**Kick-off: plug-in power module for the network switch**

Our switch customers want to change a failed supply while the switch runs. Each switch takes two modules that share the load. We need a 550 W hot-swap AC power module, 50,000 a year.

**Electrical**
- Input 100–240 V, 50/60 Hz, through an IEC 60320 C14 inlet.
- Output 12 V at 45 A and standby 12 V at 2.1 A, 550 W in all.
- 10 ms hold-up at full load.
- IEC 62368-1, with 6.4 mm creepage from mains to output. Insulating and handled plastics are UL 94 V-0.

**The bay (CRPS, fixed)**
- Body 73.5 wide, 40 high and 185 long.
- Card edge at the rear: 2 x 25 contacts at 2.54 on a 1.6 board, 11 proud, mid-plane 9 above the bay's floor. Nine positions are ground, nine 12 V and seven signals.
- Two latch slots in the right-hand sheet, 12 apart about a line 19 above the floor, front edges 6 behind the module's face. Engage by at least 2.
- A peg at the top rear, 28.5 left of the middle, needs a notch 5.5 x 12.
- The case must bond to the bay's sheet above and below.

**Use**
- One person, no tools. The module must not come out while its cord is in.
- Release force 25 N at most; the pull may reach 100 N.
- The rack door leaves 35 mm in front. Cables are dressed across the front, so in service the means of pulling may stand out 15 mm at most.
- Ambient 0–55 °C. Exhaust air at most 20 K warmer than intake.
- Mass 0.85 kg at most.

**Cost**
Factory cost US$38 at most.

**Shop and suppliers**
We have press, moulding, machining and board lines, welding and final assembly. Regular suppliers do die casting, extrusion, cold heading, heat treatment, plating, die-cut film, magnetics and catalogue parts.

The designer's answer:

## What the bay leaves us

The envelope is fixed, so every millimetre of wall comes out of the room for parts. The load cases are a 100 N pull at the front, a thumb on the release, 45 A through the card edge, and about 50 W of heat (estimated) at 55 °C.

At a 15 K rise, 50 W needs 50 / (1.08 × 1005 × 15) = 3.1 l/s of air.

## Sharing out the front

| Choice | Taken | Alternative | Why it loses |
|---|---|---|---|
| Fan | 40 x 40 x 28, filling the full height | 36 mm fan inside the sheet | (36/40)² = 81% of the area, and a rarer size |
| Inlet | upright, 24 wide | lying, 30 wide | 40 + 30 leaves 3.5 mm for a latch |
| Pull | folding bow | fixed bow | 17 mm for a finger plus a 3.3 mm bar exceeds 15 mm |
| Case sheet | 0.8 mm | 1.2 mm | 42,000 mm² × 0.4 mm more steel adds 130 g: 886 g |
| Case | three pressings | die casting | trimming, and machining for slots and threads, against the cost aim |

Between floor and cover there are only 37.4 mm, so both are cut away round the fan, and its frame forms the top and bottom there. The sheet case is 39 high. Two skids pressed 0.5 down from the floor behind the fan carry the front level with the frame, so the fan doesn't butt the bay's lip. The rear has none and sinks 0.5, so a second pair must be added there to put the card edge 9 above the bay's floor.

Fan and inlet body stand 1.4 mm apart. A folded tab of the front panel, 0.8 thick, fits between them.

## A latch that the cord should lock

A spring leaf lies inside the right wall and sends two ramped teeth through it, 3 mm proud. Their square faces sit 6.3 behind the front, just behind the slots' front edges.

The leaf flexes over about 11 mm between rivets and teeth. Drawing the teeth flush turns it 0.19 rad:

- Moment: 200,000 × 11.5 × 0.6³/12 × 0.19/11 = 715 Nmm. Over 41 mm to the thumb, that is 17 N.
- Stress: 200,000 × 0.3 × 0.19/11 ≈ 1,040 MPa.

At 0.8 mm the force would be 41 N, so the leaf is 0.6. The stress calls for stainless 420 hardened to about 50 HRC. The inlet's flange stops the leaf at about 0.23 rad, where it sees 21 N and about 1,250 MPa.

The leaf is cranked inward, so the thumb tab stands 3.3 mm from the edge of the inlet's recess. The tab's middle must travel about 8 mm to free the teeth. A fitted plug stops it first.

## A pull that folds away

The handle is a bow of 6 x 1.2 strip on two shoulder rivets in front of the fan. Folded, it rests on the lower fan screws and stands 11.2 mm out. Wave washers hold it where it is left.

Taken as a free beam with the pull spread along it, the bar carries 100 × 35.4/8 = 443 Nmm, or 307 MPa over 1.44 mm³. That rules out mild steel. One finger in the middle, taken as a point, doubles it to 615 MPa, past the 355 of S355; what the legs and grip relieve has to be worked out, or the strip made thicker.

The pull passes through two lugs raised from the front panel. The fan's frame, screwed on at four corners, braces the panel.

## One gauge of sheet, three screws

Base, cover, front panel and fan guard share 0.8 mm galvanised coil, which needs no paint. The front panel is separate because the fan's opening takes most of the floor's front edge. It is spot-welded to both walls and a sill, with one rivet.

A lid screwed all round would need more threads and driving time. Instead the cover drops on 4 mm back and slides forward. Hooks pass under ledges on the right, and bridges enter L slots on the left. Three countersunk M3 screws in tapped collars lock it.

Four spring fingers above and six below bond the case to the bay.

## Mains in front, 12 V behind

Power runs straight back: filter, boost stage, half bridge, rectifiers, card edge. Both transformers straddle the insulation barrier. The lead rows of the smaller one are 15 mm apart, which leaves room for 6.4 mm between pads.

The live heat sink ends 2.6 mm below the cover, and the board's edge runs 1.55 mm from the left wall. Insulating film therefore lines the cover and forms a tray round the board.

The 330 µF capacitor is 40 long and lies down, since only 28 mm is free above the board. From 390 to 330 V it gives ½ × 330 µF × (390² − 330²) = 7.1 J, or 12 ms at 600 W.

Eighteen 12 V contacts share 45 A, at 2.5 A each. Even with four layers of 2 oz copper, matching a busbar leg's 6 mm² would take 21 mm of width on all four, so a copper bar carries the 12 V to the output switches. A second bar of the same shape, on the return, cools the rectifiers.

## Getting 50 W out

Five power devices, 16.5 W together, share one finned sink along the airstream. With about 10,000 mm² and an assumed 40 W/m²K, it runs 41 K above the air.

The spokes formed in the front panel leave gaps up to 10 mm wide. A 12 mm test finger has a tapered tip, which would get through them to the blades, and they can cut a finger. So a separate, finer guard is clamped between panel and fan, with 40 square holes 3.6 wide, 510 mm² in all. Taken as a ball of 2 mm radius, the tip sinks 2 − √(2² − 1.8²) = 1.1 mm into a hole. The rotor's hub turns 2.8 mm behind the guard's front, the blades 4.8. The guard costs a part and some air. The rear grille has 62 holes, 1,030 mm² in all, about 60% open.

## Pieces and processes

| Piece | Material | Process and what it asks |
|---|---|---|
| Base, cover | galvanised DX51D, 0.8 | progressive die; bend reliefs, inside radius of one thickness |
| Front panel | same | blanked, formed in one stroke, cam-pierced; no undercut along the stroke |
| Fan guard | same | progressive die; webs wider than the sheet is thick |
| Earthing springs | stainless 301, 0.2 | progressive die; generous radii |
| Latch leaf | stainless 420, 0.6 | progressive die, formed soft, then hardened |
| Handle | S355, 1.2 | progressive die, nickel plate |
| Grip, thumb tab | PC-ABS V-0 | insert moulding; 1° draft |
| Pivot rivets | C10C | cold heading, nickel plate |
| Liners | PC V-0 film, 0.5 | steel-rule die; tray folded warm |
| Label | PET | steel-rule die |
| Heat sink | 6063-T6 | extruded, sawn, drilled, tapped |
| Busbars | copper, 1.5 | blanked, tinned |
| Boards | FR4, 1.6 | etched, drilled, soldered |

Fan, inlet, lamp, fuse, semiconductors, wound parts, capacitor, rivet bushes, tubular rivets, washers and screws are bought.

## Order of assembly

1. Weld and rivet the front panel to the base. Add the bottom spring, bushes, latch and lamp.
2. Lay in the liner, slide the finished board in from the rear and screw it down.
3. Screw down the earth lug, fit the fan with its guard and rivet on the handle.
4. Drop in the inlet and plug in the leads.
5. Slide on the cover with its spring and film, and drive three screws. Test, then label.

## Check against the brief

| Target | Verdict |
|---|---|
| Body 73.5 x 40 x 185 | met, springs pressed flat |
| Card edge, latch slots, peg notch | slots and notch met: teeth 3 proud, notch 5.5 x 12; card edge missed: 8.5 above the floor until the rear has skids |
| 35 mm in front; pull 15 mm in service | met by the module: 28.8 and 11.2; not shown with the cord in. Plug and cord bend have to be measured, and an angled plug asked of the buyer if they pass 35 |
| No tools; cord blocks removal | no tools: met, by thumb and bow. Cord: not shown; if the plug meets the tab's near end, 31 mm from the bend, the teeth stay 3 − 16 × 3.3/31 = 1.3 mm proud, short of the 2 to engage, so the tab must stand closer to the plug |
| Release 25 N | 17 N calculated, 21 N at the stop; to be tested |
| Pull 100 N | open: bar and lug feet to be mended as described, then tested |
| 550 W from 100–240 V at 0–55 °C; 45 A and standby 2.1 A | to be tested, with the copper's temperature |
| Two modules share the load; change while running | the header has a share line, but the circuits aren't drawn; to be designed, then tested in pairs |
| Hold-up 10 ms | 12 ms nominal; missed with a capacitor at −20%, about 9.5 ms. By release, the half bridge must hold the 12 V down to 300 V on the capacitor, not 330: 0.8 × ½ × 330 µF × (390² − 300²) = 8.2 J, or 13.7 ms at 600 W, less what ripple takes. With the 16:1 transformer that asks a gain of 2 × 16 × 12/300 = 1.28; the resonant capacitor, the lowest frequency and the transformer's flux there have to be worked out, then tested |
| Exhaust 20 K | needs 2.3 l/s; the fan gives 10 l/s free; to be tested installed |
| Creepage 6.4 mm | to be checked on the routed board |
| IEC 62368-1 | to be tested, the fan guard with the test finger |
| V-0 plastics | met for films, grip and tab; bought wires, bobbins, bumpers and lamp holder to be confirmed |
| Bond to the bay | fingers on both faces; resistance to be tested |
| 0.85 kg | 0.76 calculated; rectifiers, output switches and filter capacitors aren't drawn, so to be weighed |
| US$38 | not costed; served by one coil and few screws |

The weak spots are my own trade-offs; the first two stay open:

- **Lug feet.** At 50 N each they see up to 50 × 2.9/0.64 = 227 MPa. DX51D has no guaranteed yield. The panel needs a sheet that has, such as S320GD, or wider lugs.
- **Latch leaf.** Past its stop, the 0.6 leaf alone bears a hard thumb. It needs a stop nearer the thumb.
- **Earth screw.** The fitted inlet hides it, so the earth lead lies in a loop: it is about 70 mm long, and lifting the inlet out by 35 mm takes 53.

The model still lacks the rear skids, a thumb tab nearer the plug, a bar and lugs shown to bear 100 N, a leaf stop nearer the thumb, and the half bridge that holds the 12 V down to 300 V.

design.py (build123d, millimetres) builds the pieces and their assembly, and ends with product, the parts list, where each made piece names the folder of its shop programs. Its other words: bodies: what moves as one, the first standing still; joins: how the copies of a body hold; joints: a tree, each at 0 in the pose drawn; holds_by: the pair that keeps a setting, or hand, or load; stops: copies that meet at the end of a range; cables: drawn only; order: each copy with the way it comes from, and how far; show: about six seconds of the product at work; stands: false if it is held, hung or bolted down; mounted: what a wall, door or bench holds; part_of: the larger machine; limbs: a latch, tab or flap that bends as part of its piece; yearly: how many are made in a year; spec: the ratings, loads, sizes and flows of such a product; tools: tool points with their payload. Part 1 of 2:

FILE: design.py
"""550 W hot-swap AC power module. The case pieces share one origin: on the floor, under the middle of the front."""
import math

from build123d import *


# Case (CRPS: 73.5 wide, 185 long, 39 over the sheet, 40 over the fan)
WIDTH, LENGTH, BOTTOM, TOP = 73.5, 185, 1, 40
T, R = 0.8, 0.8  # sheet and inside bend radius
BEND, RELIEF, PLAY, GAP = T + R, 0.9, 0.05, 0.2  # play between faces that are drawn together, gap between those that slide
RIGHT = WIDTH / 2
LEFT = -RIGHT + T + 2 * PLAY  # the left wall stands inside the cover's skirt
FLOOR, ROOF = BOTTOM + T, TOP - T
LEDGES = [(1, 23, 29.4), (41, 47, 33), (114, 120, 33), (148, 170, 33)]  # from y, to y, inner edge
WALL_NOTCHES = [(0, 47.9), (52, 55.5), (113.1, 120.9), (147.1, 170.9)]
HOOKS, HOOK_X, SLIDE = [ledge[1] for ledge in LEDGES[1:]], 35.1, 4
SKIRT_Z, BRIDGE_Z, BRIDGE, BRIDGES = 31.5, 35, (6, 2, 0.7), (45, 105, 160)  # bridges
PAD_AT, PAD = (93, 16.5), (150, 17, 3)  # the left wall's pad, flush with the skirt
POST_X, TAB_END, PANEL_RIVET = 7.3, 11, (4.5, 33)  # the post stands between fan and inlet
TABS = [(RIGHT - T, 1, 3.2, 11.2), (RIGHT - T, 1, 27.8, 37.4), (LEFT + T, -1, 3.2, 37.4), (POST_X, 1, 11.7, 37.4)]  # face, way, from z, to z
TOP_SCREW, SIDE_SCREW = (32.3, 3.8), (180.6, 19)
EARS = ((RIGHT - T, 1), (LEFT + T, -1))  # the inside of each wall, and the way out through it
SCREW_SINK, RIVET_SINK = (5, 3.2, 120), (3.4, 2.1, 120)  # mouth, hole, cone
COLLAR = 1
SILL, LIP = (6.6, 26.5, 8.5), (-24, 24, 4.6)  # the floor's front and rear flanges: from x, to x, top
SKIDS, SKID, SKID_HEIGHT = [(x, 34) for x in (-20, 20)], (9, 1.6, 0.7), 0.5  # level with the fan's underside
RECESS_AT, RECESS, RECESS_DEPTH = (-4.5, 118.5), (53, 97, 1.5), 0.3
WINDOW_X, WINDOW_YS, WINDOW = 29.9, (93, 135), (7.4, 14.6)
KEY_X, KEY_WIDTH, KEY_DEPTH = -28.5, 5.5, 12  # CRPS key notch
VENT, VENT_PITCH, GRILLE_Z = 4.1, 5, 11.8

# Fan (fan 40: holes 32 apart) and guard
FAN_X, FAN_Z, FAN, FAN_DEPTH, FAN_PITCH, FAN_CUT = -14, 20.5, 40, 28, 32, (39.5, 30.3)
GUARD_R, GUARD_FLAT, HUB_R, SPOKE, DOME_R, DOME = 19.2, 17.7, 9.4, 2, 12, 2
MESH, MESH_PITCH, MESH_SIDE, FAN_Y = 3.6, 4.5, 38, 2 * T  # the finer guard lies between the front panel and the fan
LABEL_T = 0.1
FAN_HOLES = [(FAN_X + i * FAN_PITCH / 2, FAN_Z + j * FAN_PITCH / 2) for j in (1, -1) for i in (-1, 1)]

# Handle
PIVOT_Y, LUG_OUT, LUG_R, HANG = -5.35, 18.6, 3, 6
STRIP_T, STRIP_R, STRIP_W, JOGGLE, REACH = 1.2, 1, 6, 1.2, 16.4
WASHER, WASHER_GAP = 0.5, 0.7  # the wave washer is half flattened in its gap, and drawn flat
EYE_OUT = LUG_OUT - T - WASHER_GAP
RIVET_HEAD, RIVET_UPSET = (4, 0.9), (3.2, 0.4)  # across, high
GRIP_WALL, GRIP_FROM, DRAFT = 1.05, 10, 1

# Inlet (IEC 60320 C14) and lamp
INLET_X, INLET_Z, INLET_BODY, INLET_FACE = 17.4, 24.5, (20, 27.5), (24, 30, 3)
INLET_PINS = [(2, -7, 12), (2, 7, 12), (-2, 0, 15)]  # x, z, length: live, neutral, earth
LAMP, LAMP_HOLE = (30.2, 4.7), 4.2

# Latch
LEAF_T, LEAF_R, LEAF_W, LATCH_Z, LEAF_END, LEAF_KNEE, PRONG_X = 0.6, 0.9, 15.5, 19.5, 34, -7.2, 30.6
LEAF_X = RIGHT - T - LEAF_T / 2
TOOTH_Z, TOOTH_FROM, TOOTH_TO, TOOTH_PROUD = 6, 6.3, 16.3, 3
LATCH_RIVETS = [(29.6, LATCH_Z + dz) for dz in (3.5, -3.5)]
THUMB, THUMB_Y, PRESS = (20, 17.4, 3.4), -8.8, 9.5

# Earthing springs, drawn free: the bay presses them flat
SPRING_T = 0.2
FINGER_XS, FINGER_W, FINGER_SLOT = (-12.6, -4.6, 4.6, 12.6), 4.6, (5.4, 42.5, 55)
SPRING_RIVETS = [(x, 61) for x in (-8.7, 8.7)]
COMB_XS, COMB_W, COMB_SLOT = (-10, -6, -2, 2, 6, 10), 3.4, (24.4, 35, 44.5)

# Boards (CRPS card edge: 2 x 25 at 2.54, 1.6 thick, 11 proud, its middle 8.5 above the case's underside)
BOARD_T, BOARD_W, BOARD_FRONT, BOARD_REAR, TONGUE = 1.6, 67, 31, 184, (8, 23.5)
EDGE_W, EDGE_END, EDGE_Z, EDGE_BEVEL = 65, LENGTH + 11, BOTTOM + 8.5, (20, 1.1)
BOARD_Z, BOARD_TOP = EDGE_Z - BOARD_T / 2, EDGE_Z + BOARD_T / 2
BOARD_SCREWS, EARTH_STUD, EARTH_Z = [(28.3, 28), (-28.3, 179.5), (28.3, 179.5)], (14, 17), 5.3
STANDOFF, STANDOFF_SINK, EARTH_BUSH, EARTH_SINK = 5.5, (5.1, 4.2, 90), 8, (6.4, 5.5, 90)
MAINS_PLUG, LAMP_PLUG, FAN_PLUG = (15, 31.5), (20.5, 176.3), (-12, 13)  # the fan's is on the control card
CARD, CARD_X, CARD_Y = (33, 26), -32.9, 160.5
HEADER_YS, HEADER_ROWS = range(-11, 12, 2), (1, 3)
HEADER_NETS = "RUN VSB ACOK VFAN TRIM +12V VRAW HEAT SGND SGND IS+ IS- LAMP_A LAMP_B VINOK PWOK SHARE CR ALERT PSON A1 SCL A0 SDA"
SINK_X, SINK_Y, SINK_LENGTH, SINK_LIFT, SINK_HEIGHT, SPINE, SINK_PINS = -18, 91, 68, 4.3, 26, 4, (-12, 31)
FIN, FIN_LENGTH, FIN_ZS, DEVICE_HOLE, DEVICE_LIFT = 1.2, 10, (4.9, 8.4, 11.9, 18.4, 21.9, 25.4), 15.4, 3
BUS_T, BUS_HEIGHT, BUS_LEG, BUS_LEGS = 1.5, 24, 4, (-6.5, 6.5)
BUSBARS = [(6.5, 166.8), (12.5, 151.5)]
LINER_T, LINER_X, LINER_END, LINER_LEFT, COVER_LINER = 0.5, 34, 176.5, (30, 137), (55, 143.5)
BUMPER, BUMPERS, SINK_BUMPER = (10, 6), [(-20, 43), (20, 65), (1, 113)], (8, 2)
LEADS = {  # lead diameter and places
    "Fuse": (0.8, [(0, 0), (0, 9)]),
    "Filter choke": (1, [(x, y) for y in (-7.5, 7.5) for x in (-5, 5)]),
    "Boost choke": (1.2, [(x, y) for x in (-6, 6) for y in (-6, 6)]),
    "Bulk capacitor": (1.7, [(-5, 0), (5, 0)]),
    "Resonant choke": (1, [(-5, 5), (5, 5)]),
    "Main transformer": (1.6, [(6.5, -16.5), (-1, -16.5), *[(x, 12) for x in (-12, -8, -2, 2, 8, 12)]]),
    "Standby transformer": (0.7, [(-7.5, -7.5), (-2.5, -7.5), (-5, 7.5), (5, 7.5)]),
    "Bridge": (1.1, [(2.5, y) for y in (-7.62, -2.54, 2.54, 7.62)]),
    "Boost diode": (0.8, [(2.6, -2.54), (2.6, 2.54)]),
    "Power MOSFET": (0.8, [(2.6, -2.54), (6.2, 0), (2.6, 2.54)]),
}
PARTS = {  # reference: piece and place on the main board
    "F1": ("Fuse", 18.6, 39.3), "L1": ("Filter choke", -0.7, 43), "L2": ("Filter choke", -24.7, 43), "L3": ("Boost choke", 20.5, 65),
    "L4": ("Resonant choke", -1, 117), "C4": ("Bulk capacitor", 20.5, 121.5),
    "T1": ("Main transformer", -5, 144), "T2": ("Standby transformer", 22.7, 133.6),
    "D1": ("Bridge", SINK_X, 68), "Q1": ("Power MOSFET", SINK_X, 85), "D2": ("Boost diode", SINK_X, 96.5),
    "Q2": ("Power MOSFET", SINK_X, 108), "Q3": ("Power MOSFET", SINK_X, 119.5),
}
TO_220F = (10.2, 4.7, 18.8, 2.7)  # width, thickness, top, thickness at the screw
PACKAGES, SPRING_WASHER = {"Bridge": (22, 3.5, 21, 3.5), "Boost diode": TO_220F, "Power MOSFET": TO_220F}, 0.8
DEVICE_SEATS = [(x + PACKAGES[piece][3], y) for piece, x, y in PARTS.values() if piece in PACKAGES]
BUSH_HOLES = [*[(at, STANDOFF_SINK) for at in BOARD_SCREWS], (EARTH_STUD, EARTH_SINK)]

LOW, HIGH = (Align.CENTER, Align.CENTER, Align.MIN), (Align.CENTER, Align.CENTER, Align.MAX)


def front(y):
    """A sketch plane in x and z that faces the user."""
    return Plane.XZ.offset(-y)


def side(x):
    """A sketch plane in y and z that faces right."""
    return Plane.YZ.offset(x)


def span(u0, u1, v0, v1, mode=Mode.ADD, r=0):
    """Draws a rectangle from its edges."""
    with Locations(((u0 + u1) / 2, (v0 + v1) / 2)):
        size = abs(u1 - u0), abs(v1 - v0)
        return RectangleRounded(*size, r, mode=mode) if r else Rectangle(*size, mode=mode)


def elbow(start, end, corner, t=T, r=R):
    """A right-angle bend about the line from start to end, with its outside toward corner."""
    axis = Vector(end) - Vector(start)
    with BuildPart() as bend:
        with BuildSketch(Plane(start, Vector(corner).normalized(), axis)):
            Circle(r + t)
            Circle(r, mode=Mode.SUBTRACT)
            Polygon((0, 0), (9, -9), (9, 9), align=None, mode=Mode.INTERSECT)
        extrude(amount=axis.length)
    return bend.part


def strip(points, t, r):
    """The section of a bent strip along its centre line."""
    with BuildSketch() as section:
        with BuildLine():
            FilletPolyline(*points, radius=r + t / 2)
        trace(line_width=t)
    return section.sketch


def countersink(plane, mouth, hole, cone):
    """The room of a countersunk hole in the case's sheet."""
    with BuildPart(plane) as room:
        Cylinder(hole / 2, T, align=HIGH)
        Cone(hole / 2, mouth / 2, (mouth - hole) / 2 / math.tan(math.radians(cone / 2)), align=HIGH)
    return room.part


def tapped_collar(plane):
    """Draws an M3 collar up from the sheet's face."""
    add(plane * Solid.make_cylinder((3 + T) / 2, COLLAR))
    add(plane.offset(-T) * Solid.make_cylinder(1.5, T + COLLAR), mode=Mode.SUBTRACT)


def dome(y):
    """The cone that raises the front panel's hub from the face at y."""
    return Plane((FAN_X, y, FAN_Z), z_dir=(0, -1, 0)) * Solid.make_cone(DOME_R + DOME, DOME_R, DOME)


def guard_windows():
    """The front panel's four windows before the fan, about the fan's axis; the side ones give the metal for the lugs."""
    with BuildSketch() as windows:
        Circle(GUARD_R)
        Rectangle(2 * GUARD_R, 2 * GUARD_FLAT, mode=Mode.INTERSECT)
        Rectangle(2 * (LUG_OUT - 0.2), 2 * GUARD_R, mode=Mode.INTERSECT)
        Circle(HUB_R, mode=Mode.SUBTRACT)
        for angle in (45, -45):
            Rectangle(2 * FAN, SPOKE, rotation=angle, mode=Mode.SUBTRACT)
        fillet([v for v in windows.vertices() if abs(abs(v.X) - abs(v.Y)) < SPOKE], 1.3)
        Rectangle(2 * (LUG_OUT + R), 2 * (LUG_R + RELIEF))
        Circle(HUB_R, mode=Mode.SUBTRACT)
    return windows.sketch


def make_base():
    low, high = BOTTOM + BEND, ROOF - BEND
    with BuildPart() as base:
        # floor
        with BuildSketch(Plane.XY.offset(BOTTOM)):
            span(LEFT + BEND, RIGHT - BEND, T + PLAY, LENGTH)
            span(FAN_X - FAN_CUT[0] / 2, FAN_X + FAN_CUT[0] / 2, -2, FAN_CUT[1], Mode.SUBTRACT, 0.6)
            span(-COMB_SLOT[0] / 2, COMB_SLOT[0] / 2, *COMB_SLOT[1:], Mode.SUBTRACT, 0.4)
            span(0, SILL[1] + RELIEF, 0, T + BEND + 0.4, Mode.SUBTRACT)
            span(*SILL[:2], T + BEND, T + 2 * BEND)
            span(LIP[0] - RELIEF, LIP[1] + RELIEF, LENGTH - BEND - 0.4, LENGTH, Mode.SUBTRACT)
            span(*LIP[:2], LENGTH - 2 * BEND, LENGTH - BEND)
        extrude(amount=T)
        for at, sink in BUSH_HOLES:
            add(countersink(Plane((*at, BOTTOM), z_dir=(0, 0, -1)), *sink), mode=Mode.SUBTRACT)
        # skids ride up on the bay's floor, so that the fan doesn't butt its lip
        for z, mode in ((BOTTOM, Mode.ADD), (FLOOR, Mode.SUBTRACT)):
            with BuildSketch(Plane.XY.offset(z - SKID_HEIGHT)), Locations(SKIDS):
                RectangleRounded(*SKID)
            extrude(amount=SKID_HEIGHT, taper=-45, mode=mode)
        # the sill is spot-welded to the front panel, the lip narrows the gap under the card edge
        for (x0, x1, top), y, way in ((SILL, T, -1), (LIP, LENGTH, 1)):
            add(elbow((x0, y - way * BEND, low), (x1, y - way * BEND, low), (0, way, -1)))
            with BuildSketch(front(y)):
                span(x0, x1, low, top)
            extrude(amount=way * T)
        # right wall, with the slots of the latch teeth and the ledges that carry the cover
        add(elbow((RIGHT - BEND, T + PLAY, low), (RIGHT - BEND, LENGTH, low), (1, 0, -1)))
        with BuildSketch(side(RIGHT)):
            span(0, LENGTH, low, ROOF - 0.2)
            for y0, y1 in WALL_NOTCHES:
                span(y0, y1, high - 0.4, TOP, Mode.SUBTRACT)
            for y0, y1, _ in LEDGES:
                span(y0, y1, low, high)
            for way in (1, -1):
                span(TOOTH_FROM - 0.7, TOOTH_TO + 0.4, LATCH_Z + way * (TOOTH_Z - 1.3), LATCH_Z + way * (TOOTH_Z + 0.6), Mode.SUBTRACT)
        extrude(amount=-T)
        for y0, y1, edge in LEDGES:
            add(elbow((RIGHT - BEND, y0, high), (RIGHT - BEND, y1, high), (1, 0, 1)))
            with BuildSketch(Plane.XY.offset(ROOF)):
                span(edge, RIGHT - BEND, y0, y1)
            extrude(amount=-T)
        tapped_collar(Plane((*TOP_SCREW, ROOF - T), z_dir=(0, 0, -1)))
        for y, z in (PANEL_RIVET, *LATCH_RIVETS):
            add(countersink(Plane((RIGHT, y, z), z_dir=(1, 0, 0)), *RIVET_SINK), mode=Mode.SUBTRACT)
        # left wall, with L slots for the cover's bridges
        add(elbow((LEFT + BEND, T + PLAY, low), (LEFT + BEND, LENGTH, low), (-1, 0, -1)))
        with BuildSketch(side(LEFT)):
            span(0, LENGTH, low, ROOF - 0.5)
            for y in BRIDGES:
                start, end, sill = y - BRIDGE[0] / 2 - 0.3, y + BRIDGE[0] / 2 + 0.3 + SLIDE, BRIDGE_Z - BRIDGE[1] / 2 - GAP
                span(start, end, sill, sill + BRIDGE[1] + 2 * GAP, Mode.SUBTRACT)
                span(start + SLIDE, end, sill, TOP, Mode.SUBTRACT)
        extrude(amount=T)
        for x, mode in ((LEFT, Mode.ADD), (LEFT + T, Mode.SUBTRACT)):
            with BuildSketch(side(x - T)), Locations(PAD_AT):
                RectangleRounded(*PAD)
            extrude(amount=T, taper=-45, mode=mode)
        for x, way in ((RIGHT, 1), (LEFT, -1)):
            add(countersink(Plane((x, *SIDE_SCREW), z_dir=(way, 0, 0)), *SCREW_SINK), mode=Mode.SUBTRACT)
    return base.part


def make_front_panel(pierced=True):
    """Before it is pierced, it has no holes in its lugs and tabs."""
    left = LEFT + T + BEND
    with BuildPart() as panel:
        with BuildSketch(front(0)):
            span(left, RIGHT - T - BEND, BOTTOM, ROOF - PLAY)
            span(left, 2 * FAN_X - left, BOTTOM, TOP)
            span(POST_X - BEND, INLET_X + INLET_BODY[0] / 2 + GAP, INLET_Z - INLET_BODY[1] / 2, TOP, Mode.SUBTRACT)
            span(INLET_X + INLET_FACE[0] / 2 + 0.4, RIGHT, TABS[0][3], TABS[1][2], Mode.SUBTRACT)
            with Locations(LAMP):
                Circle(LAMP_HOLE / 2, mode=Mode.SUBTRACT)
            with Locations(FAN_HOLES):
                Circle(1.7, mode=Mode.SUBTRACT)
        extrude(amount=-T)
        # before the fan: a raised hub on four cranked spokes
        for y, mode in ((0, Mode.ADD), (T, Mode.SUBTRACT)):
            add(dome(y), mode=mode)
        with BuildSketch(front(T)), Locations((FAN_X, FAN_Z)):
            add(guard_windows())
        extrude(amount=T + DOME, mode=Mode.SUBTRACT)
        # handle lugs
        for way in (1, -1):
            x = FAN_X + way * (LUG_OUT + R)
            add(elbow((x, -R, FAN_Z - LUG_R), (x, -R, FAN_Z + LUG_R), (-way, 1, 0)))
            with BuildSketch(side(FAN_X + way * LUG_OUT)):
                span(PIVOT_Y, -R, FAN_Z - LUG_R, FAN_Z + LUG_R)
                with Locations((PIVOT_Y, FAN_Z)):
                    Circle(LUG_R)
            extrude(amount=-way * T)
        # tabs: three are spot-welded to the side walls, the fourth stiffens the post
        for x, way, z0, z1 in TABS:
            add(elbow((x - way * BEND, BEND, z0), (x - way * BEND, BEND, z1), (way, -1, 0)))
            with BuildSketch(side(x)):
                span(BEND, TAB_END, z0, z1)
            extrude(amount=-way * T)
        if pierced:
            with BuildSketch(side(0)), Locations((PIVOT_Y, FAN_Z)):
                Circle(RIVET_SINK[1] / 2)
            extrude(amount=WIDTH, both=True, mode=Mode.SUBTRACT)
            with BuildSketch(side(RIGHT)), Locations(PANEL_RIVET):
                Circle(RIVET_SINK[1] / 2)
            extrude(amount=-2 * T, mode=Mode.SUBTRACT)
    return panel.part

def make_cover():
    edge, knee, hook_root = RIGHT - T, TOP - BEND, HOOK_X - BEND
    grille_left, grille_right = (x - way * BEND for x, way in EARS[::-1])
    key_right = KEY_X + KEY_WIDTH / 2 + 4
    with BuildPart() as cover:
        # top
        with BuildSketch(Plane.XY.offset(TOP)) as top:
            span(-RIGHT + BEND, edge, 0, LENGTH - BEND)
            with Locations((KEY_X, LENGTH)):
                SlotOverall(2 * KEY_DEPTH, KEY_WIDTH, rotation=90, mode=Mode.SUBTRACT)
            fillet([v for v in top.vertices() if v.Y > LENGTH - 2 and abs(v.X - KEY_X) < KEY_WIDTH], 3)
            span(grille_right, grille_right + RELIEF, LENGTH - BEND - 0.4, LENGTH, Mode.SUBTRACT)
            span(FAN_X - FAN_CUT[0] / 2, FAN_X + FAN_CUT[0] / 2, -2, FAN_CUT[1], Mode.SUBTRACT, 0.6)
            span(INLET_X - 4.4, INLET_X + 4.4, 0, 2.2, Mode.SUBTRACT)
            for x in FINGER_XS:
                span(x - FINGER_SLOT[0] / 2, x + FINGER_SLOT[0] / 2, *FINGER_SLOT[1:], Mode.SUBTRACT, 0.4)
            with Locations([(WINDOW_X, y) for y in WINDOW_YS]):
                RectangleRounded(*WINDOW, 0.6, mode=Mode.SUBTRACT)
            for y in HOOKS:
                span(hook_root + RELIEF, edge, y - 4.5, y, Mode.SUBTRACT)
                span(hook_root - 0.4, edge, y - 0.8, y + 4.8, Mode.SUBTRACT)
                span(hook_root - 0.4, hook_root, y + 0.2, y + 3.8)
        extrude(amount=-T)
        add(countersink(Plane((*TOP_SCREW, TOP)), *SCREW_SINK), mode=Mode.SUBTRACT)
        for at in SPRING_RIVETS:
            add(countersink(Plane((*at, TOP)), *RIVET_SINK), mode=Mode.SUBTRACT)
        # recess for the rating label
        for z, mode in ((ROOF, Mode.ADD), (TOP, Mode.SUBTRACT)):
            with BuildSketch(Plane.XY.offset(z - RECESS_DEPTH)), Locations(RECESS_AT):
                RectangleRounded(*RECESS)
            extrude(amount=RECESS_DEPTH, taper=-45, mode=mode)
        # hooks that slide under the base's ledges
        for y in HOOKS:
            add(elbow((hook_root, y + 0.2, knee), (hook_root, y + 3.8, knee), (1, 0, 1)))
            with BuildSketch(side(HOOK_X)):
                span(y + 0.2, y + 3.8, knee - 3, knee)
                Polygon((y - 3.3, knee - 3), (y + 0.2, knee - 3), (y + 0.2, knee - GAP), (y - 2.3, knee - GAP), (y - 3.3, knee - 0.8), align=None)
            extrude(amount=-T)
        # skirt over the left wall
        add(elbow((-RIGHT + BEND, 0, knee), (-RIGHT + BEND, LENGTH - BEND, knee), (-1, 0, 1)))
        with BuildSketch(side(-RIGHT)):
            span(0, LENGTH - BEND, SKIRT_Z, knee)
        extrude(amount=T)
        half, rise = BRIDGE[0] / 2, BRIDGE[2]
        for x, mode in ((-RIGHT + T, Mode.ADD), (-RIGHT, Mode.SUBTRACT)):
            with BuildSketch(Plane.XY.offset(BRIDGE_Z)), Locations([(x, y) for y in BRIDGES]):
                Polygon((0, -half), (rise, rise - half), (rise, half - rise), (0, half), align=None)
            extrude(amount=BRIDGE[1] / 2, both=True, mode=mode)
        # rear grille, with an ear for each side screw
        add(elbow((key_right, LENGTH - BEND, knee), (grille_right, LENGTH - BEND, knee), (0, 1, 1)))
        with BuildSketch(front(LENGTH)):
            span(grille_left, grille_right, GRILLE_Z, knee)
            span(grille_left, key_right, knee - 6.6, knee, Mode.SUBTRACT)
            vents = [(0.4 + i * VENT_PITCH, GRILLE_Z + 3 + j * VENT_PITCH) for i in range(-6, 7) for j in range(5)]
            with Locations([(x, z) for x, z in vents if x > key_right + VENT or z < knee - 8]):
                RectangleRounded(VENT, VENT, 0.5, mode=Mode.SUBTRACT)
        extrude(amount=T)
        y, z = SIDE_SCREW
        for x, way in EARS:
            add(elbow((x - way * BEND, LENGTH - BEND, z - 4), (x - way * BEND, LENGTH - BEND, z + 4), (way, 1, 0)))
            with BuildSketch(side(x)):
                span(y - 3.4, LENGTH - BEND, z - 4, z + 4)
            extrude(amount=-way * T)
            tapped_collar(Plane((x - way * T, y, z), z_dir=(-way, 0, 0)))
    return cover.part

def make_latch_leaf():
    """About the middle of its height."""
    root, tip = TOOTH_Z - LEAF_R - LEAF_T / 2, THUMB_Y - THUMB[0] + 2
    heel = LEAF_X + LEAF_T / 2 + LEAF_R
    with BuildPart() as leaf:
        with BuildSketch():
            add(strip([(LEAF_X, LEAF_END), (LEAF_X, LEAF_KNEE), (PRONG_X, LEAF_KNEE), (PRONG_X, tip)], LEAF_T, LEAF_R))
        extrude(amount=LEAF_W / 2, both=True)
        with BuildSketch(side(RIGHT)):
            for way in (1, -1):
                # relief for the teeth; behind it the leaf tapers, so that it bends evenly
                cut = [(TOOTH_FROM - 0.8, LEAF_W / 2), (TOOTH_FROM - 0.8, root), (TOOTH_TO + 0.8, root), (LEAF_END, LEAF_W / 2)]
                Polygon(*[(y, way * z) for y, z in cut[::way]], align=None)
                span(tip, THUMB_Y - 2, way * (LEAF_W / 2 - 1), way * LEAF_W)
            with Locations([(y, z - LATCH_Z) for y, z in LATCH_RIVETS]):
                Circle(RIVET_SINK[1] / 2)
            with Locations((tip + 4, 0), (tip + 11, 0)):  # they key the thumb tab
                Circle(1.5)
        extrude(amount=-10, mode=Mode.SUBTRACT)
        for way in (1, -1):
            add(elbow((heel, TOOTH_FROM, way * root), (heel, TOOTH_TO, way * root), (-1, 0, way), LEAF_T, LEAF_R))
            with BuildSketch(Plane.XY.offset(way * TOOTH_Z)):
                peak = RIGHT + TOOTH_PROUD
                Polygon((heel, TOOTH_FROM), (peak, TOOTH_FROM), (peak, TOOTH_FROM + 0.8), (heel, TOOTH_TO), align=None)
            extrude(amount=LEAF_T / 2, both=True)
    return leaf.part


def make_thumb_tab():
    """In the latch leaf's coordinates."""
    length, height, thick = THUMB
    with BuildPart() as tab:
        with BuildSketch(side(PRONG_X)) as outline:
            span(THUMB_Y - length, THUMB_Y, -height / 2, height / 2)
            fillet(outline.vertices().group_by(Axis.X)[0], 2.2)
            fillet(outline.vertices().group_by(Axis.X)[-1], 1.2)
        extrude(amount=thick / 2, taper=DRAFT, both=True)
        fillet(tab.edges().group_by(Axis.X)[0] + tab.edges().group_by(Axis.X)[-1], 0.8)
        with BuildSketch(side(PRONG_X + thick / 2)):
            for y in (THUMB_Y - 6.5, THUMB_Y - 11.7, THUMB_Y - 16.9):
                SlotArc(Edge.make_three_point_arc((y + 2.2, -5.6), (y, 0), (y + 2.2, 5.6)), 1.2)
        extrude(amount=0.4, taper=25)
        add(make_latch_leaf(), mode=Mode.SUBTRACT)
    return tab.part


def handle_section():
    """The handle's bent strip, seen from the front, about its pivot."""
    eye, bar = EYE_OUT - STRIP_T / 2, STRIP_T / 2 - REACH
    half = [(eye, STRIP_W / 2), (eye, -4.6), (eye + JOGGLE, -7.8), (eye + JOGGLE, bar)]
    return strip(half + [(-x, z) for x, z in half[::-1]], STRIP_T, STRIP_R)


def make_handle():
    with BuildPart() as handle:
        with BuildSketch(Plane.XZ):
            add(handle_section())
        extrude(amount=STRIP_W / 2, both=True)
        with BuildSketch(Plane.YZ):
            Circle(STRIP_W / 2)
            span(-STRIP_W, STRIP_W, -REACH, 0)
            Circle(1.3, mode=Mode.SUBTRACT)
        extrude(amount=FAN, both=True, mode=Mode.INTERSECT)
    return handle.part


def make_grip():
    """In the handle's coordinates."""
    out, thick = EYE_OUT + JOGGLE + GRIP_WALL, STRIP_T + 2 * GRIP_WALL
    with BuildPart() as grip:
        with BuildSketch(Plane.XZ) as outline:
            span(-out, out, -REACH - GRIP_WALL, -GRIP_FROM)
            fillet(outline.vertices().group_by(Axis.Y)[0], 2.4)
            span(thick - out, out - thick, thick - REACH - GRIP_WALL, 0, Mode.SUBTRACT, 0.8)
        extrude(amount=STRIP_W / 2 + GRIP_WALL, taper=DRAFT, both=True)
        fillet(grip.edges().group_by(Axis.Y)[0] + grip.edges().group_by(Axis.Y)[-1], 0.5)
        add(make_handle(), mode=Mode.SUBTRACT)
    return grip.part


def make_pivot_rivet(tail=None):
    """Shoulder rivet as set, or with a straight tail of that length; z = 0 under its head."""
    shoulder = STRIP_T + WASHER_GAP
    with BuildPart() as rivet:
        Cylinder(RIVET_HEAD[0] / 2, RIVET_HEAD[1], align=HIGH)
        fillet(rivet.edges().sort_by(Axis.Z)[0], 0.5)
        Cylinder(1.25, shoulder, align=LOW)
        Cylinder(1, shoulder + (tail or T), align=LOW)
        if not tail:
            with Locations((0, 0, shoulder + T)):
                Cylinder(RIVET_UPSET[0] / 2, RIVET_UPSET[1], align=LOW)
    return rivet.part


def earthing_spring(path, xs, width, back):
    """Fingers bent along path (y, z) from a common back that reaches to y = back."""
    with BuildPart() as spring:
        with BuildSketch(Plane.YZ):
            add(strip(path, SPRING_T, 1.5))
        extrude(amount=xs[-1] + width / 2, both=True)
        with BuildSketch(Plane.XY.offset(-5)):
            for a, b in zip(xs, xs[1:]):
                span(a + width / 2, b - width / 2, 0, back, r=0.25)
        extrude(amount=10, mode=Mode.SUBTRACT)
    return spring.part


def make_top_spring():
    """z = 0 is the cover's underside."""
    _, y0, y1 = FINGER_SLOT
    z = -SPRING_T / 2
    with BuildPart() as spring:
        add(earthing_spring([(y1 + 9.5, z), (y1 - 0.4, z), (y0 + 5.6, 3), (y0 + 0.3, 0.1)], FINGER_XS, FINGER_W, y1 + 2))
        with Locations(SPRING_RIVETS):
            Hole(RIVET_SINK[1] / 2)
    return spring.part


def make_bottom_spring():
    """z = 0 is the floor's upper face."""
    _, y0, y1 = COMB_SLOT
    z = SPRING_T / 2
    return earthing_spring([(y1 + 6, z), (y1 - 0.4, z), (y0 + 4.6, -FLOOR + 0.02), (y0 + 0.4, -0.1)], COMB_XS, COMB_W, y1 + 2)


def make_liner():
    """A tray of insulating film under and on both sides of the board; the front standoff pins it."""
    low, high = FLOOR + SPRING_T + LINER_T / 2, ROOF - T - GAP
    turn = 1.5 * LINER_T
    with BuildPart() as liner:
        with BuildSketch(front(LINER_END)):
            add(strip([(-LINER_X, high), (-LINER_X, low), (LINER_X, low), (LINER_X, high)], LINER_T, LINER_T))
        extrude(amount=LINER_END - TONGUE[1])
        with BuildSketch():
            span(-RIGHT, TONGUE[0] - 1, 0, LINER_LEFT[0])
            span(-RIGHT, turn - LINER_X, LINER_LEFT[1], LENGTH)
            with Locations(BOARD_SCREWS[0]):
                Circle(STANDOFF / 2 + GAP)
        extrude(amount=TOP, mode=Mode.SUBTRACT)
    return liner.part


def make_cover_liner():
    """Insulating film over the live parts; it shows black in the cover's windows."""
    with BuildPart() as liner:
        with BuildSketch():
            span(-LINER_X - 0.5, RIGHT - T - 0.5, *COVER_LINER, r=1)
            span(LEDGES[2][2] - 0.5, RIGHT + 2, LEDGES[2][0] - SLIDE - 1, HOOKS[1] + SLIDE + 0.5, Mode.SUBTRACT, 1)
            span(-16, 16, 0, FINGER_SLOT[2] + 10.5, Mode.SUBTRACT, 1)  # round the top spring
        extrude(amount=LINER_T)
    return liner.part


def make_fan_guard():
    """Keeps fingers from the blades; about the fan's axis."""
    rows = [(i + 0.5) * MESH_PITCH for i in range(-4, 4)]
    with BuildPart() as guard:
        with BuildSketch():
            RectangleRounded(MESH_SIDE, MESH_SIDE, 2)
            with GridLocations(FAN_PITCH, FAN_PITCH, 2, 2):
                Circle(1.7, mode=Mode.SUBTRACT)
            with Locations([(x, z) for x in rows for z in rows if HUB_R < math.hypot(x, z) < 18]):
                RectangleRounded(MESH, MESH, 0.5, mode=Mode.SUBTRACT)
        extrude(amount=T)
    return guard.part


def make_label():
    with BuildPart() as label:
        Cylinder(HUB_R - 0.5, LABEL_T, align=LOW)
    return label.part


def board_outline():
    half, (tongue_x, tongue_y) = BOARD_W / 2, TONGUE
    with BuildSketch() as outline:
        span(-half, half, BOARD_FRONT, BOARD_REAR)
        span(tongue_x, half, tongue_y, BOARD_FRONT)
        span(-EDGE_W / 2, EDGE_W / 2, BOARD_REAR, EDGE_END)
        fillet([v for v in outline.vertices() if v.Y != BOARD_REAR], 1)
        fillet([v for v in outline.vertices() if (abs(v.X), v.Y) == (EDGE_W / 2, BOARD_REAR)], 0.6)
    return outline.sketch


def make_main_board():
    angle, depth = EDGE_BEVEL
    with BuildPart() as board:
        extrude(board_outline(), BOARD_T)
        with BuildSketch(Plane.YZ):
            for z, way in ((0, 1), (BOARD_T, -1)):
                Polygon((EDGE_END - depth, z), (EDGE_END, z), (EDGE_END, z + way * depth * math.tan(math.radians(angle))), align=None)
        extrude(amount=BOARD_W, both=True, mode=Mode.SUBTRACT)
        with BuildSketch():
            with Locations(BOARD_SCREWS):
                Circle(1.6)
            for piece, x, y in PARTS.values():
                lead, places = LEADS[piece]
                with Locations([(x + u, y + v) for u, v in places]):
                    Circle(lead / 2 + 0.15)
            with Locations([(SINK_X - SPINE / 2, SINK_Y + y) for y in SINK_PINS]):
                Circle(1.15)
            with Locations([(x, y + leg) for x, y in BUSBARS for leg in BUS_LEGS]):
                SlotOverall(BUS_LEG + 1, BUS_T + 0.4, rotation=90)
            with Locations([(CARD_X + BOARD_T + u, CARD_Y + y) for u in HEADER_ROWS for y in HEADER_YS]):
                Circle(0.4)
        extrude(amount=BOARD_T, mode=Mode.SUBTRACT)
    return board.part


def card_outline():
    with BuildSketch() as outline:
        span(-CARD[0] / 2, CARD[0] / 2, 0, CARD[1], r=1)
    return outline.sketch


def make_control_card():
    """Its origin is the middle of the edge that stands on the main board."""
    with BuildPart() as card:
        with BuildSketch():
            add(card_outline())
            with Locations([(x, y + 2) for x in HEADER_YS for y in HEADER_ROWS]):
                Circle(0.4, mode=Mode.SUBTRACT)
        extrude(amount=BOARD_T)
    return card.part


def sink_profile():
    with BuildSketch() as profile:
        span(-SPINE, 0, SINK_LIFT, SINK_HEIGHT)
        for z in FIN_ZS:
            span(-SPINE - FIN_LENGTH, 0, z - FIN / 2, z + FIN / 2)
        fillet(profile.vertices(), 0.5)
    return profile.sketch


def make_heat_sink():
    """Its origin lies on the board, under the middle of the face that carries the devices; it stands clear of the tracks."""
    with BuildPart() as sink:
        with BuildSketch(Plane.XZ):
            add(sink_profile())
        extrude(amount=SINK_LENGTH / 2, both=True)
        with Locations([Plane((0, y - SINK_Y, DEVICE_HOLE), z_dir=(1, 0, 0)) for _, y in DEVICE_SEATS]):
            Hole(1.5)
        with Locations([Plane((-SPINE / 2, y, SINK_LIFT), z_dir=(0, 0, -1)) for y in SINK_PINS]):
            Hole(1, 6)
    return sink.part


def make_busbar():
    """One takes 12 V from the transformer's centre tap to the ORing switches; the other, on the return, is a cooling fin for the rectifiers."""
    with BuildPart() as bar:
        with BuildSketch(Plane.YZ) as outline:
            span(BUS_LEGS[0] - BUS_LEG / 2, BUS_LEGS[1] + BUS_LEG / 2, -BOARD_T - 1.2, BUS_HEIGHT)
            span(BUS_LEGS[0] + BUS_LEG / 2, BUS_LEGS[1] - BUS_LEG / 2, -BOARD_T - 1.2, 0, Mode.SUBTRACT)
            fillet([v for v in outline.vertices() if abs(v.Y) > 1], 0.8)
        extrude(amount=BUS_T / 2, both=True)
    return bar.part


# Bought parts

def make_fan_frame():
    """Fan 40 x 28, along z from its inlet face."""
    with BuildPart() as frame:
        with BuildSketch():
            Circle(20.8)
            Rectangle(FAN, FAN, mode=Mode.INTERSECT)
            with GridLocations(FAN_PITCH, FAN_PITCH, 2, 2):
                Circle(3.3)
        extrude(amount=FAN_DEPTH)
        with BuildSketch(Plane.XY, Plane.XY.offset(FAN_DEPTH - 3.5)):
            RectangleRounded(FAN, FAN, 3.2)
        extrude(amount=3.5)
        chamfer(frame.faces().sort_by(Axis.Z)[0].outer_wire().edges(), 0.4)
        chamfer(frame.faces().sort_by(Axis.Z)[-1].outer_wire().edges(), 0.6)  # it leads the fan under the bay's lip
        Cylinder(19, FAN_DEPTH, align=LOW, mode=Mode.SUBTRACT)
        with GridLocations(FAN_PITCH, FAN_PITCH, 2, 2):
            Hole(1.5)
        with BuildSketch(Plane.XY.offset(20)):
            Circle(10.5)
            with PolarLocations(14.8, 4, 45):
                Rectangle(9.4, 1.2)
        extrude(amount=FAN_DEPTH - 20)
        with Locations((0, 0, 5)):
            Cylinder(8.5, 15, align=LOW)
        Cylinder(1.55, 22, align=LOW, mode=Mode.SUBTRACT)
    return frame.part


def make_fan_rotor():
    with BuildPart() as rotor:
        with Locations((0, 0, 2)):
            Cylinder(10.5, 17.5, align=LOW)
        fillet(rotor.edges().sort_by(Axis.Z)[0], 2)
        blade = Solid.extrude_linear_with_rotation(Face.make_rect(8.4, 1.4).translate((14.3, 0)), (0, 0, 0), (0, 0, 15), 62)
        with Locations((0, 0, 4)), PolarLocations(0, 5):
            add(blade)
        with Locations((0, 0, 4.9)):
            Cylinder(9, 15, align=LOW, mode=Mode.SUBTRACT)
            Cylinder(1.5, 17, align=LOW)
    return rotor.part


def make_inlet():
    """IEC 60320 C14, recess 24.25 x 16.3; its origin lies on the front wall's face."""
    (width, height, flange), half = INLET_FACE, INLET_BODY[0] / 2
    with BuildPart() as inlet:
        with BuildSketch(front(0)):
            RectangleRounded(width, height, 0.8)
        extrude(amount=flange)
        with BuildSketch(front(0)):
            Rectangle(*INLET_BODY)
        extrude(amount=-16.5)
        # against the cord's pull, a lip lies behind the panel on the right and below, and a rib behind the post on the left
        with BuildSketch(front(T + PLAY)):
            span(-half, half + 1.8, -INLET_BODY[1] / 2 - 2, ROOF - PLAY - INLET_Z)
        extrude(amount=-1.4)
        with BuildSketch(front(TAB_END + PLAY)):
            span(-half - 1.1, 0, -INLET_BODY[1] / 2, INLET_BODY[1] / 2)
        extrude(amount=-2)
        with BuildSketch(front(0)):
            span(-4.2, 4.2, 0, TOP - 0.2 - INLET_Z)
        extrude(amount=-2)
        with BuildSketch(front(-flange)) as recess:
            Rectangle(16.3, 24.25)
            chamfer(recess.vertices().group_by(Axis.X)[0], 4.7)
            fillet(recess.vertices().group_by(Axis.X)[-1], 2)
        extrude(amount=-17, mode=Mode.SUBTRACT)
        with BuildSketch(front(0)), Locations([pin[:2] for pin in INLET_PINS]):
            Rectangle(4, 2)
        extrude(amount=-17, mode=Mode.SUBTRACT)
    return inlet.part


def make_inlet_pin(length):
    """A 2 x 4 pin with its solder tag, along -y from the floor of the recess."""
    with BuildPart() as pin:
        with BuildSketch(front(2.5)):
            Rectangle(4, 2)
        extrude(amount=length + 2.5)
        chamfer(pin.edges().group_by(Axis.Y)[0], 0.35)
        with BuildSketch(front(2.5)):
            Rectangle(4, 0.8)
        extrude(amount=-length / 2)
    return pin.part


def make_lamp_holder():
    with BuildPart() as holder:
        Cylinder(2.6, 0.5, align=LOW)
        Cylinder(LAMP_HOLE / 2 - 0.02, 3.4, align=HIGH)
        with Locations((0, 0, -T - PLAY)):
            Cone(LAMP_HOLE / 2 - 0.02, LAMP_HOLE / 2 + 0.3, 1.5, align=HIGH)
        Hole(1.5)
    return holder.part


def make_lamp():
    with BuildPart() as lamp:
        Cylinder(1.5, 5.16, align=LOW)
        fillet(lamp.edges().sort_by(Axis.Z)[-1], 1.49)
        Cylinder(1.9, 1, align=LOW)
        with GridLocations(2.5, 1, 2, 1):
            Box(0.5, 0.5, 4, align=HIGH)
    return lamp.part


def cross_recess(z, across, depth):
    """Cuts a cross recess into the head's top at z."""
    with BuildPart() as recess:
        with BuildSketch(Plane.XY.offset(z)):
            Rectangle(across, 0.6)
            Rectangle(0.6, across)
        extrude(amount=-depth)
        add(Pos(Z=z - depth) * Solid.make_cone(0.5, across / 2, depth), mode=Mode.INTERSECT)
    add(recess.part, mode=Mode.SUBTRACT)


def make_pan_screw(length, d=3, head=5.6, height=2.4):
    with BuildPart() as screw:
        Cylinder(head / 2, height, align=LOW)
        fillet(screw.edges().sort_by(Axis.Z)[-1], d / 3)
        Cylinder(d / 2, length, align=HIGH)
        chamfer(screw.edges().sort_by(Axis.Z)[0], 0.35)
        cross_recess(height, d + 0.1, 1.6)
    return screw.part


def make_case_screw():
    with BuildPart() as screw:
        Cylinder(1.5, 4, align=HIGH)
        Cone(1.5, SCREW_SINK[0] / 2, math.tan(math.radians(30)), align=HIGH)
        cross_recess(0, 2.4, 1.2)
    return screw.part


def make_rivet(grip):
    """Countersunk tubular rivet of 2, as set; z = 0 is the top of its head."""
    with BuildPart() as rivet:
        Cylinder(1, grip, align=HIGH)
        Cone(1, RIVET_SINK[0] / 2, 0.7 * math.tan(math.radians(30)), align=HIGH)
        with Locations((0, 0, -grip)):
            Cylinder(1.6, 0.35, align=HIGH)
        CounterSinkHole(0.75, 1.3, counter_sink_angle=120)
    return rivet.part


def make_ring(bore, outside, height):
    with BuildPart() as ring:
        Cylinder(outside / 2, height, align=LOW)
        Hole(bore / 2)
    return ring.part


def make_bush(d, across, top, sink):
    """Rivet bush as set: its serrated face bites the floor, and its spigot is flared flush in the countersink."""
    with BuildPart() as bush:
        add(countersink(Plane((0, 0, BOTTOM), z_dir=(0, 0, -1)), *sink))
        with Locations((0, 0, FLOOR)):
            Cylinder(across / 2, top - FLOOR, align=LOW)
        Hole(d / 2)
    return bush.part


def make_earth_lug():
    with BuildPart() as lug:
        with BuildSketch():
            Circle(4)
            span(0, 10, -1.5, 1.5)
            Circle(2.15, mode=Mode.SUBTRACT)
        extrude(amount=0.6)
        add(Plane((5.5, 0, 1.4), z_dir=(1, 0, 0)) * Solid.make_cylinder(1.4, 4.5))
    return lug.part

def make_bumper(across, height):
    with BuildPart() as bumper:
        Cone(0.42 * across, across / 2, height, align=HIGH)
    return bumper.part


def make_solder_pin():
    with BuildPart() as pin:
        Cylinder(1.045, SINK_LIFT + 5, align=LOW)
        Cylinder(1.5, SINK_LIFT, align=LOW)
        Cylinder(1, 3, align=HIGH)
    return pin.part


def make_pin_header():
    """Right-angle header, 2 x 12 at 2; z = 0 is the main board's top, x = 0 the card's face."""
    with BuildPart() as header:
        with BuildSketch(Plane.XZ):
            span(0, 4, 0, 1.5)
        extrude(amount=len(HEADER_YS), both=True)
        with BuildSketch([front(y) for y in HEADER_YS]):
            for u in HEADER_ROWS:
                span(u - 0.25, u + 0.25, -2.8, u + 2.25)
                span(-2.6, u, u + 1.75, u + 2.25)
        extrude(amount=0.25, both=True)
    return header.part


def leads(piece, top=1):
    """Adds a part's leads, down through the board."""
    d, places = LEADS[piece]
    for at in places:
        add(Pos(*at, -BOARD_T - 1.2) * Solid.make_cylinder(d / 2, BOARD_T + 1.2 + top))


def make_toroid(piece, outside, bore, thick, axis):
    """A wound ring that stands on an insulating plate."""
    with BuildPart() as choke:
        with BuildSketch(Plane((0, 0, outside / 2 + 1), z_dir=axis)):
            Circle(outside / 2)
            Circle(bore / 2, mode=Mode.SUBTRACT)
        extrude(amount=thick / 2, both=True)
        fillet(choke.edges().filter_by(GeomType.CIRCLE), 3)
        Box(*((thick, 18) if axis[0] else (18, thick)), 1.5, align=LOW)
        leads(piece)
    return choke.part


def make_ferrite(piece, width, core, height, bobbin):
    """A winding in a pair of ferrite cores, all wrapped in tape, on a pinned bobbin that reaches from one y to another."""
    with BuildPart() as part:
        with BuildSketch():
            span(-width / 2, width / 2, *bobbin)
        extrude(amount=2.5)
        Box(width, core, height, align=LOW)
        Cylinder(bobbin[1] - 1, height - 3, align=LOW)
        leads(piece)
    return part.part


def make_bulk_capacitor(d=25, length=40):
    """It lies on the board, its vent toward the front; the origin is between its bent terminals."""
    lead, places = LEADS["Bulk capacitor"]
    with BuildPart() as can:
        with BuildSketch(front(-2.5)), Locations((0, d / 2)):
            Circle(d / 2)
        extrude(amount=length)
        fillet(can.edges().filter_by(GeomType.CIRCLE), 1)
        with BuildSketch(front(0)), Locations([(x, d / 2) for x, _ in places]):
            Rectangle(lead / 2, lead)
        extrude(amount=2.5)
        leads("Bulk capacitor", d / 2 + 1)
    return can.part


def make_fuse():
    """Cartridge 5 x 20, upright; its upper lead is bent down beside it."""
    lead, (_, (_, pitch)) = LEADS["Fuse"]
    with BuildPart() as fuse:
        with BuildLine(Plane.YZ):
            FilletPolyline((0, 1), (0, 24), (pitch, 24), (pitch, 1), radius=1.5)
        with BuildSketch(Plane.XY.offset(1)):
            Circle(lead / 2)
        sweep()
        with Locations((0, 0, 1)):
            Cylinder(2.8, 21, align=LOW)
        leads("Fuse")
    return fuse.part


def make_device(piece):
    """A fully moulded power package with its back at x = 0."""
    width, thick, top, tab = PACKAGES[piece]
    with BuildPart() as device:
        with BuildSketch(Plane.YZ):
            span(-width / 2, width / 2, DEVICE_LIFT, top)
            with Locations((0, DEVICE_HOLE)):
                Circle(1.6, mode=Mode.SUBTRACT)
        extrude(amount=tab)
        with BuildSketch(Plane.YZ):
            span(-width / 2, width / 2, DEVICE_LIFT, DEVICE_HOLE - 3.3)
        extrude(amount=thick)
        leads(piece, DEVICE_LIFT + 0.5)
        if piece == "Power MOSFET":  # the drain lead is cranked forward for creepage
            add(Pos(4, -0.4, DEVICE_LIFT) * Solid.make_box(2.6, 0.8, 0.6))
    return device.part


if __name__ == "__main__":
    def facing(x, y, z, way):
        return Plane((x, y, z), z_dir=way).location

    def on_board(*references):
        return [Pos(*PARTS[r][1:], BOARD_TOP) for r in references]

    OUT, UP = (0, -1, 0), (0, 0, 1)
    latch_at, inlet_at = Pos(Z=LATCH_Z), Pos(INLET_X, 0, INLET_Z)
    handle_at = Pos(FAN_X, PIVOT_Y, FAN_Z) * Rot(X=-HANG)
    fan_at = Plane((FAN_X, FAN_Y, FAN_Z), (1, 0, 0), (0, 1, 0)).location
    pins_at = [inlet_at * Pos(x, 17 - INLET_FACE[2], z) for x, z, _ in INLET_PINS]
    pan_screw, case_screw = make_pan_screw(6), make_case_screw()
    device_screw, mosfet = make_pan_screw(8), make_device("Power MOSFET")
    filter_choke = make_toroid("Filter choke", 21, 8, 12, (1, 0, 0))
    assembly = Compound(children=[
        Location() * make_base(),  # Base-1
        Location() * make_cover(),  # Cover-1
        facing(*TOP_SCREW, TOP, UP) * case_screw,  # Case screw-1
        *[facing(x, *SIDE_SCREW, (way, 0, 0)) * case_screw for x, way in ((RIGHT, 1), (LEFT, -1))],  # Case screw
        Location() * make_front_panel(),  # Front panel-1
        facing(RIGHT, *PANEL_RIVET, (1, 0, 0)) * make_rivet(2 * T),  # Panel rivet-1
        Pos(Z=ROOF) * make_top_spring(),  # Top spring-1

        *[Pos(*at, TOP) * make_rivet(T + SPRING_T) for at in SPRING_RIVETS],  # Spring rivet
        Pos(Z=FLOOR) * make_bottom_spring(),  # Bottom spring-1
        latch_at * make_latch_leaf(),  # Latch leaf-1
        latch_at * make_thumb_tab(),  # Thumb tab-1
        *[facing(RIGHT, *at, (1, 0, 0)) * make_rivet(T + LEAF_T) for at in LATCH_RIVETS],  # Latch rivet
        handle_at * make_handle(),  # Handle-1
        handle_at * make_grip(),  # Grip-1
        *[facing(FAN_X + way * (EYE_OUT - STRIP_T), PIVOT_Y, FAN_Z, (way, 0, 0)) * make_pivot_rivet() for way in (1, -1)],  # Pivot rivet
        *[facing(FAN_X + way * EYE_OUT, PIVOT_Y, FAN_Z, (way, 0, 0)) * make_ring(2.7, 6, WASHER) for way in (1, -1)],  # Wave washer
        facing(FAN_X, -DOME, FAN_Z, OUT) * make_label(),  # Label-1
        fan_at * Pos(Z=-T) * make_fan_guard(),  # Fan guard-1
        fan_at * make_fan_frame(),  # Fan frame-1
        fan_at * make_fan_rotor(),  # Fan rotor-1
        *[facing(x, 0, z, OUT) * make_ring(3.2, 6, WASHER) for x, z in FAN_HOLES],  # Fan washer
        *[facing(x, -WASHER, z, OUT) * pan_screw for x, z in FAN_HOLES],  # Fan screw
        inlet_at * make_inlet(),  # Inlet-1
        *[at * make_inlet_pin(INLET_PINS[0][2]) for at in pins_at[:2]],  # Mains pin
        pins_at[2] * make_inlet_pin(INLET_PINS[2][2]),  # Earth pin-1
        facing(LAMP[0], 0, LAMP[1], OUT) * make_lamp_holder(),  # Lamp holder-1
        facing(LAMP[0], 4.4, LAMP[1], OUT) * make_lamp(),  # Lamp-1
        *[Pos(*at) * make_bush(3, STANDOFF, BOARD_Z, STANDOFF_SINK) for at in BOARD_SCREWS],  # Standoff
        Pos(*EARTH_STUD) * make_bush(4, EARTH_BUSH, EARTH_Z, EARTH_SINK),  # Earth bush-1
        Pos(*EARTH_STUD, EARTH_Z) * make_ring(4.3, 8, WASHER),  # Toothed washer-1
        Pos(*EARTH_STUD, EARTH_Z + WASHER) * make_earth_lug(),  # Earth lug-1
        Pos(*EARTH_STUD, EARTH_Z + WASHER + 0.6) * make_pan_screw(5, 4, 8, 3.1),  # Earth screw-1
        Location() * make_liner(),  # Liner-1
        Pos(Z=ROOF - RECESS_DEPTH - LINER_T) * make_cover_liner(),  # Cover liner-1
        Pos(Z=BOARD_Z) * make_main_board(),  # Main board-1
        *[Pos(*at, BOARD_Z) * make_bumper(*BUMPER) for at in BUMPERS],  # Bumper
        *[Pos(*at, BOARD_TOP) * pan_screw for at in BOARD_SCREWS],  # Board screw
        Plane((CARD_X, CARD_Y, BOARD_TOP), (0, 1, 0), (1, 0, 0)).location * make_control_card(),  # Control card-1
        Pos(CARD_X + BOARD_T, CARD_Y, BOARD_TOP) * make_pin_header(),  # Pin header-1
        Pos(SINK_X, SINK_Y, BOARD_TOP) * make_heat_sink(),  # Heat sink-1
        facing(SINK_X - (SPINE + FIN_LENGTH) / 2, SINK_Y, BOARD_TOP + SINK_HEIGHT, (0, 0, -1)) * make_bumper(*SINK_BUMPER),  # Sink bumper-1
        *[Pos(SINK_X - SPINE / 2, SINK_Y + y, BOARD_TOP) * make_solder_pin() for y in SINK_PINS],  # Solder pin
        on_board("D1")[0] * make_device("Bridge"),  # Bridge-1
        on_board("D2")[0] * make_device("Boost diode"),  # Boost diode-1
        *[at * mosfet for at in on_board("Q1", "Q2", "Q3")],  # Power MOSFET
        *[facing(x, y, BOARD_TOP + DEVICE_HOLE, (1, 0, 0)) * make_ring(3.1, 6.2, SPRING_WASHER) for x, y in DEVICE_SEATS],  # Spring washer
        *[facing(x + SPRING_WASHER, y, BOARD_TOP + DEVICE_HOLE, (1, 0, 0)) * device_screw for x, y in DEVICE_SEATS],  # Device screw
        *[at * filter_choke for at in on_board("L1", "L2")],  # Filter choke
        on_board("F1")[0] * make_fuse(),  # Fuse-1
        on_board("L3")[0] * make_toroid("Boost choke", 25, 8, 19, (0, 1, 0)),  # Boost choke-1
        on_board("L4")[0] * make_ferrite("Resonant choke", 16, 8, 18, (-7, 7)),  # Resonant choke-1
        on_board("C4")[0] * make_bulk_capacitor(),  # Bulk capacitor-1
        on_board("T1")[0] * make_ferrite("Main transformer", 30, 20, 24, (-18.5, 14)),  # Main transformer-1
        on_board("T2")[0] * make_ferrite("Standby transformer", 20.5, 6, 23, (-9, 9)),  # Standby transformer-1
        *[Pos(*at, BOARD_TOP) * make_busbar() for at in BUSBARS],  # Busbar
    ])


def made(name, material, finish, **more):
    return {name: {"folder": name.lower().replace(" ", "_"), "material": material, "finish": finish, **more}}


def bought(name, what, material, finish, **more):
    return {name: {"bought": what, "material": material, "finish": finish, **more}}


def copies(name, count):
    return [f"{name}-{k + 1}" for k in range(count)]


def put(names, way, travel):
    return {"put": names if isinstance(names, list) else [names], "from": way, "travel": travel}


def thread(male, z0, z1, places=((0, 0),), d=3, pitch=0.5):
    return [{"male": male, "d": d, "pitch": pitch, "from": [*at, z0], "to": [*at, z1]} for at in places]


def wire(d, colour, *points):
    """A lead through points of the case."""
    ways = [(Vector(b) - Vector(a)).normalized() for a, b in zip((points[0], *points), (*points[1:], points[-1]))]
    return {"d": d, "finish": f"{colour} plastic", "through": [["case", p, list(way)] for p, way in zip(points, ways)]}


UP, DOWN, FORE, AFT, EAST, WEST = [0, 0, 1], [0, 0, -1], [0, -1, 0], [0, 1, 0], [1, 0, 0], [-1, 0, 0]
STEEL, FAN_UNIT, INLET_UNIT = "mild steel S235", "fan 40 x 28 12 V 7 W 22 CFM 450 Pa, four wires, M3 inserts", "appliance inlet IEC 60320 C14 250 V 10 A"
DEVICES = ["Bridge-1", "Boost diode-1", *copies("Power MOSFET", 3)]
# the chokes and the capacitor are also bedded in silicone
LEADED = ["Fuse-1", *copies("Filter choke", 2), "Boost choke-1", "Resonant choke-1", "Bulk capacitor-1", "Main transformer-1", "Standby transformer-1", *copies("Busbar", 2)]
LIVE, NEUTRAL, EARTH = [(INLET_X + x, 22, INLET_Z + z) for x, z, _ in INLET_PINS]
LIVE_PIN, NEUTRAL_PIN = [(MAINS_PLUG[0] + way * 3.96, MAINS_PLUG[1]) for way in (1, -1)]  # JST VH
FAN_SOCKET = CARD_X + BOARD_T + 1.7, CARD_Y + FAN_PLUG[0] - 2, BOARD_TOP + FAN_PLUG[1]

product = {
    "name": "550 W hot-swap AC power module",
    "yearly": 50000,
    "pieces": {
        **made("Base", "galvanised steel DX51D", "zinc steel"),
        **made("Front panel", "galvanised steel DX51D", "zinc steel"),
        **made("Fan guard", "galvanised steel DX51D", "zinc steel"),
        **made("Cover", "galvanised steel DX51D", "zinc steel"),
        **made("Top spring", "stainless spring steel 301", "stainless steel", flexible=True),
        **made("Bottom spring", "stainless spring steel 301", "stainless steel", flexible=True),
        **made("Latch leaf", "stainless steel 420", "stainless steel", flexible=True),
        **made("Thumb tab", "PC-ABS V0", "#2b2c55 plastic"),
        **made("Handle", "structural steel S355", "nickel"),
        **made("Grip", "PC-ABS V0", "black plastic"),
        **made("Pivot rivet", "cold-heading steel C10C", "nickel", set=True),
        **made("Label", "PET", "#34464f plastic"),
        **made("Liner", "PC V0", "#222222 plastic", flexible=True),
        **made("Cover liner", "PC V0", "#222222 plastic", flexible=True),
        **made("Main board", "FR4", "#1f6b35 plastic"),
        **made("Control card", "FR4", "#1f6b35 plastic"),
        **made("Heat sink", "aluminium 6063-T6", "aluminium"),
        **made("Busbar", "copper", "tin"),
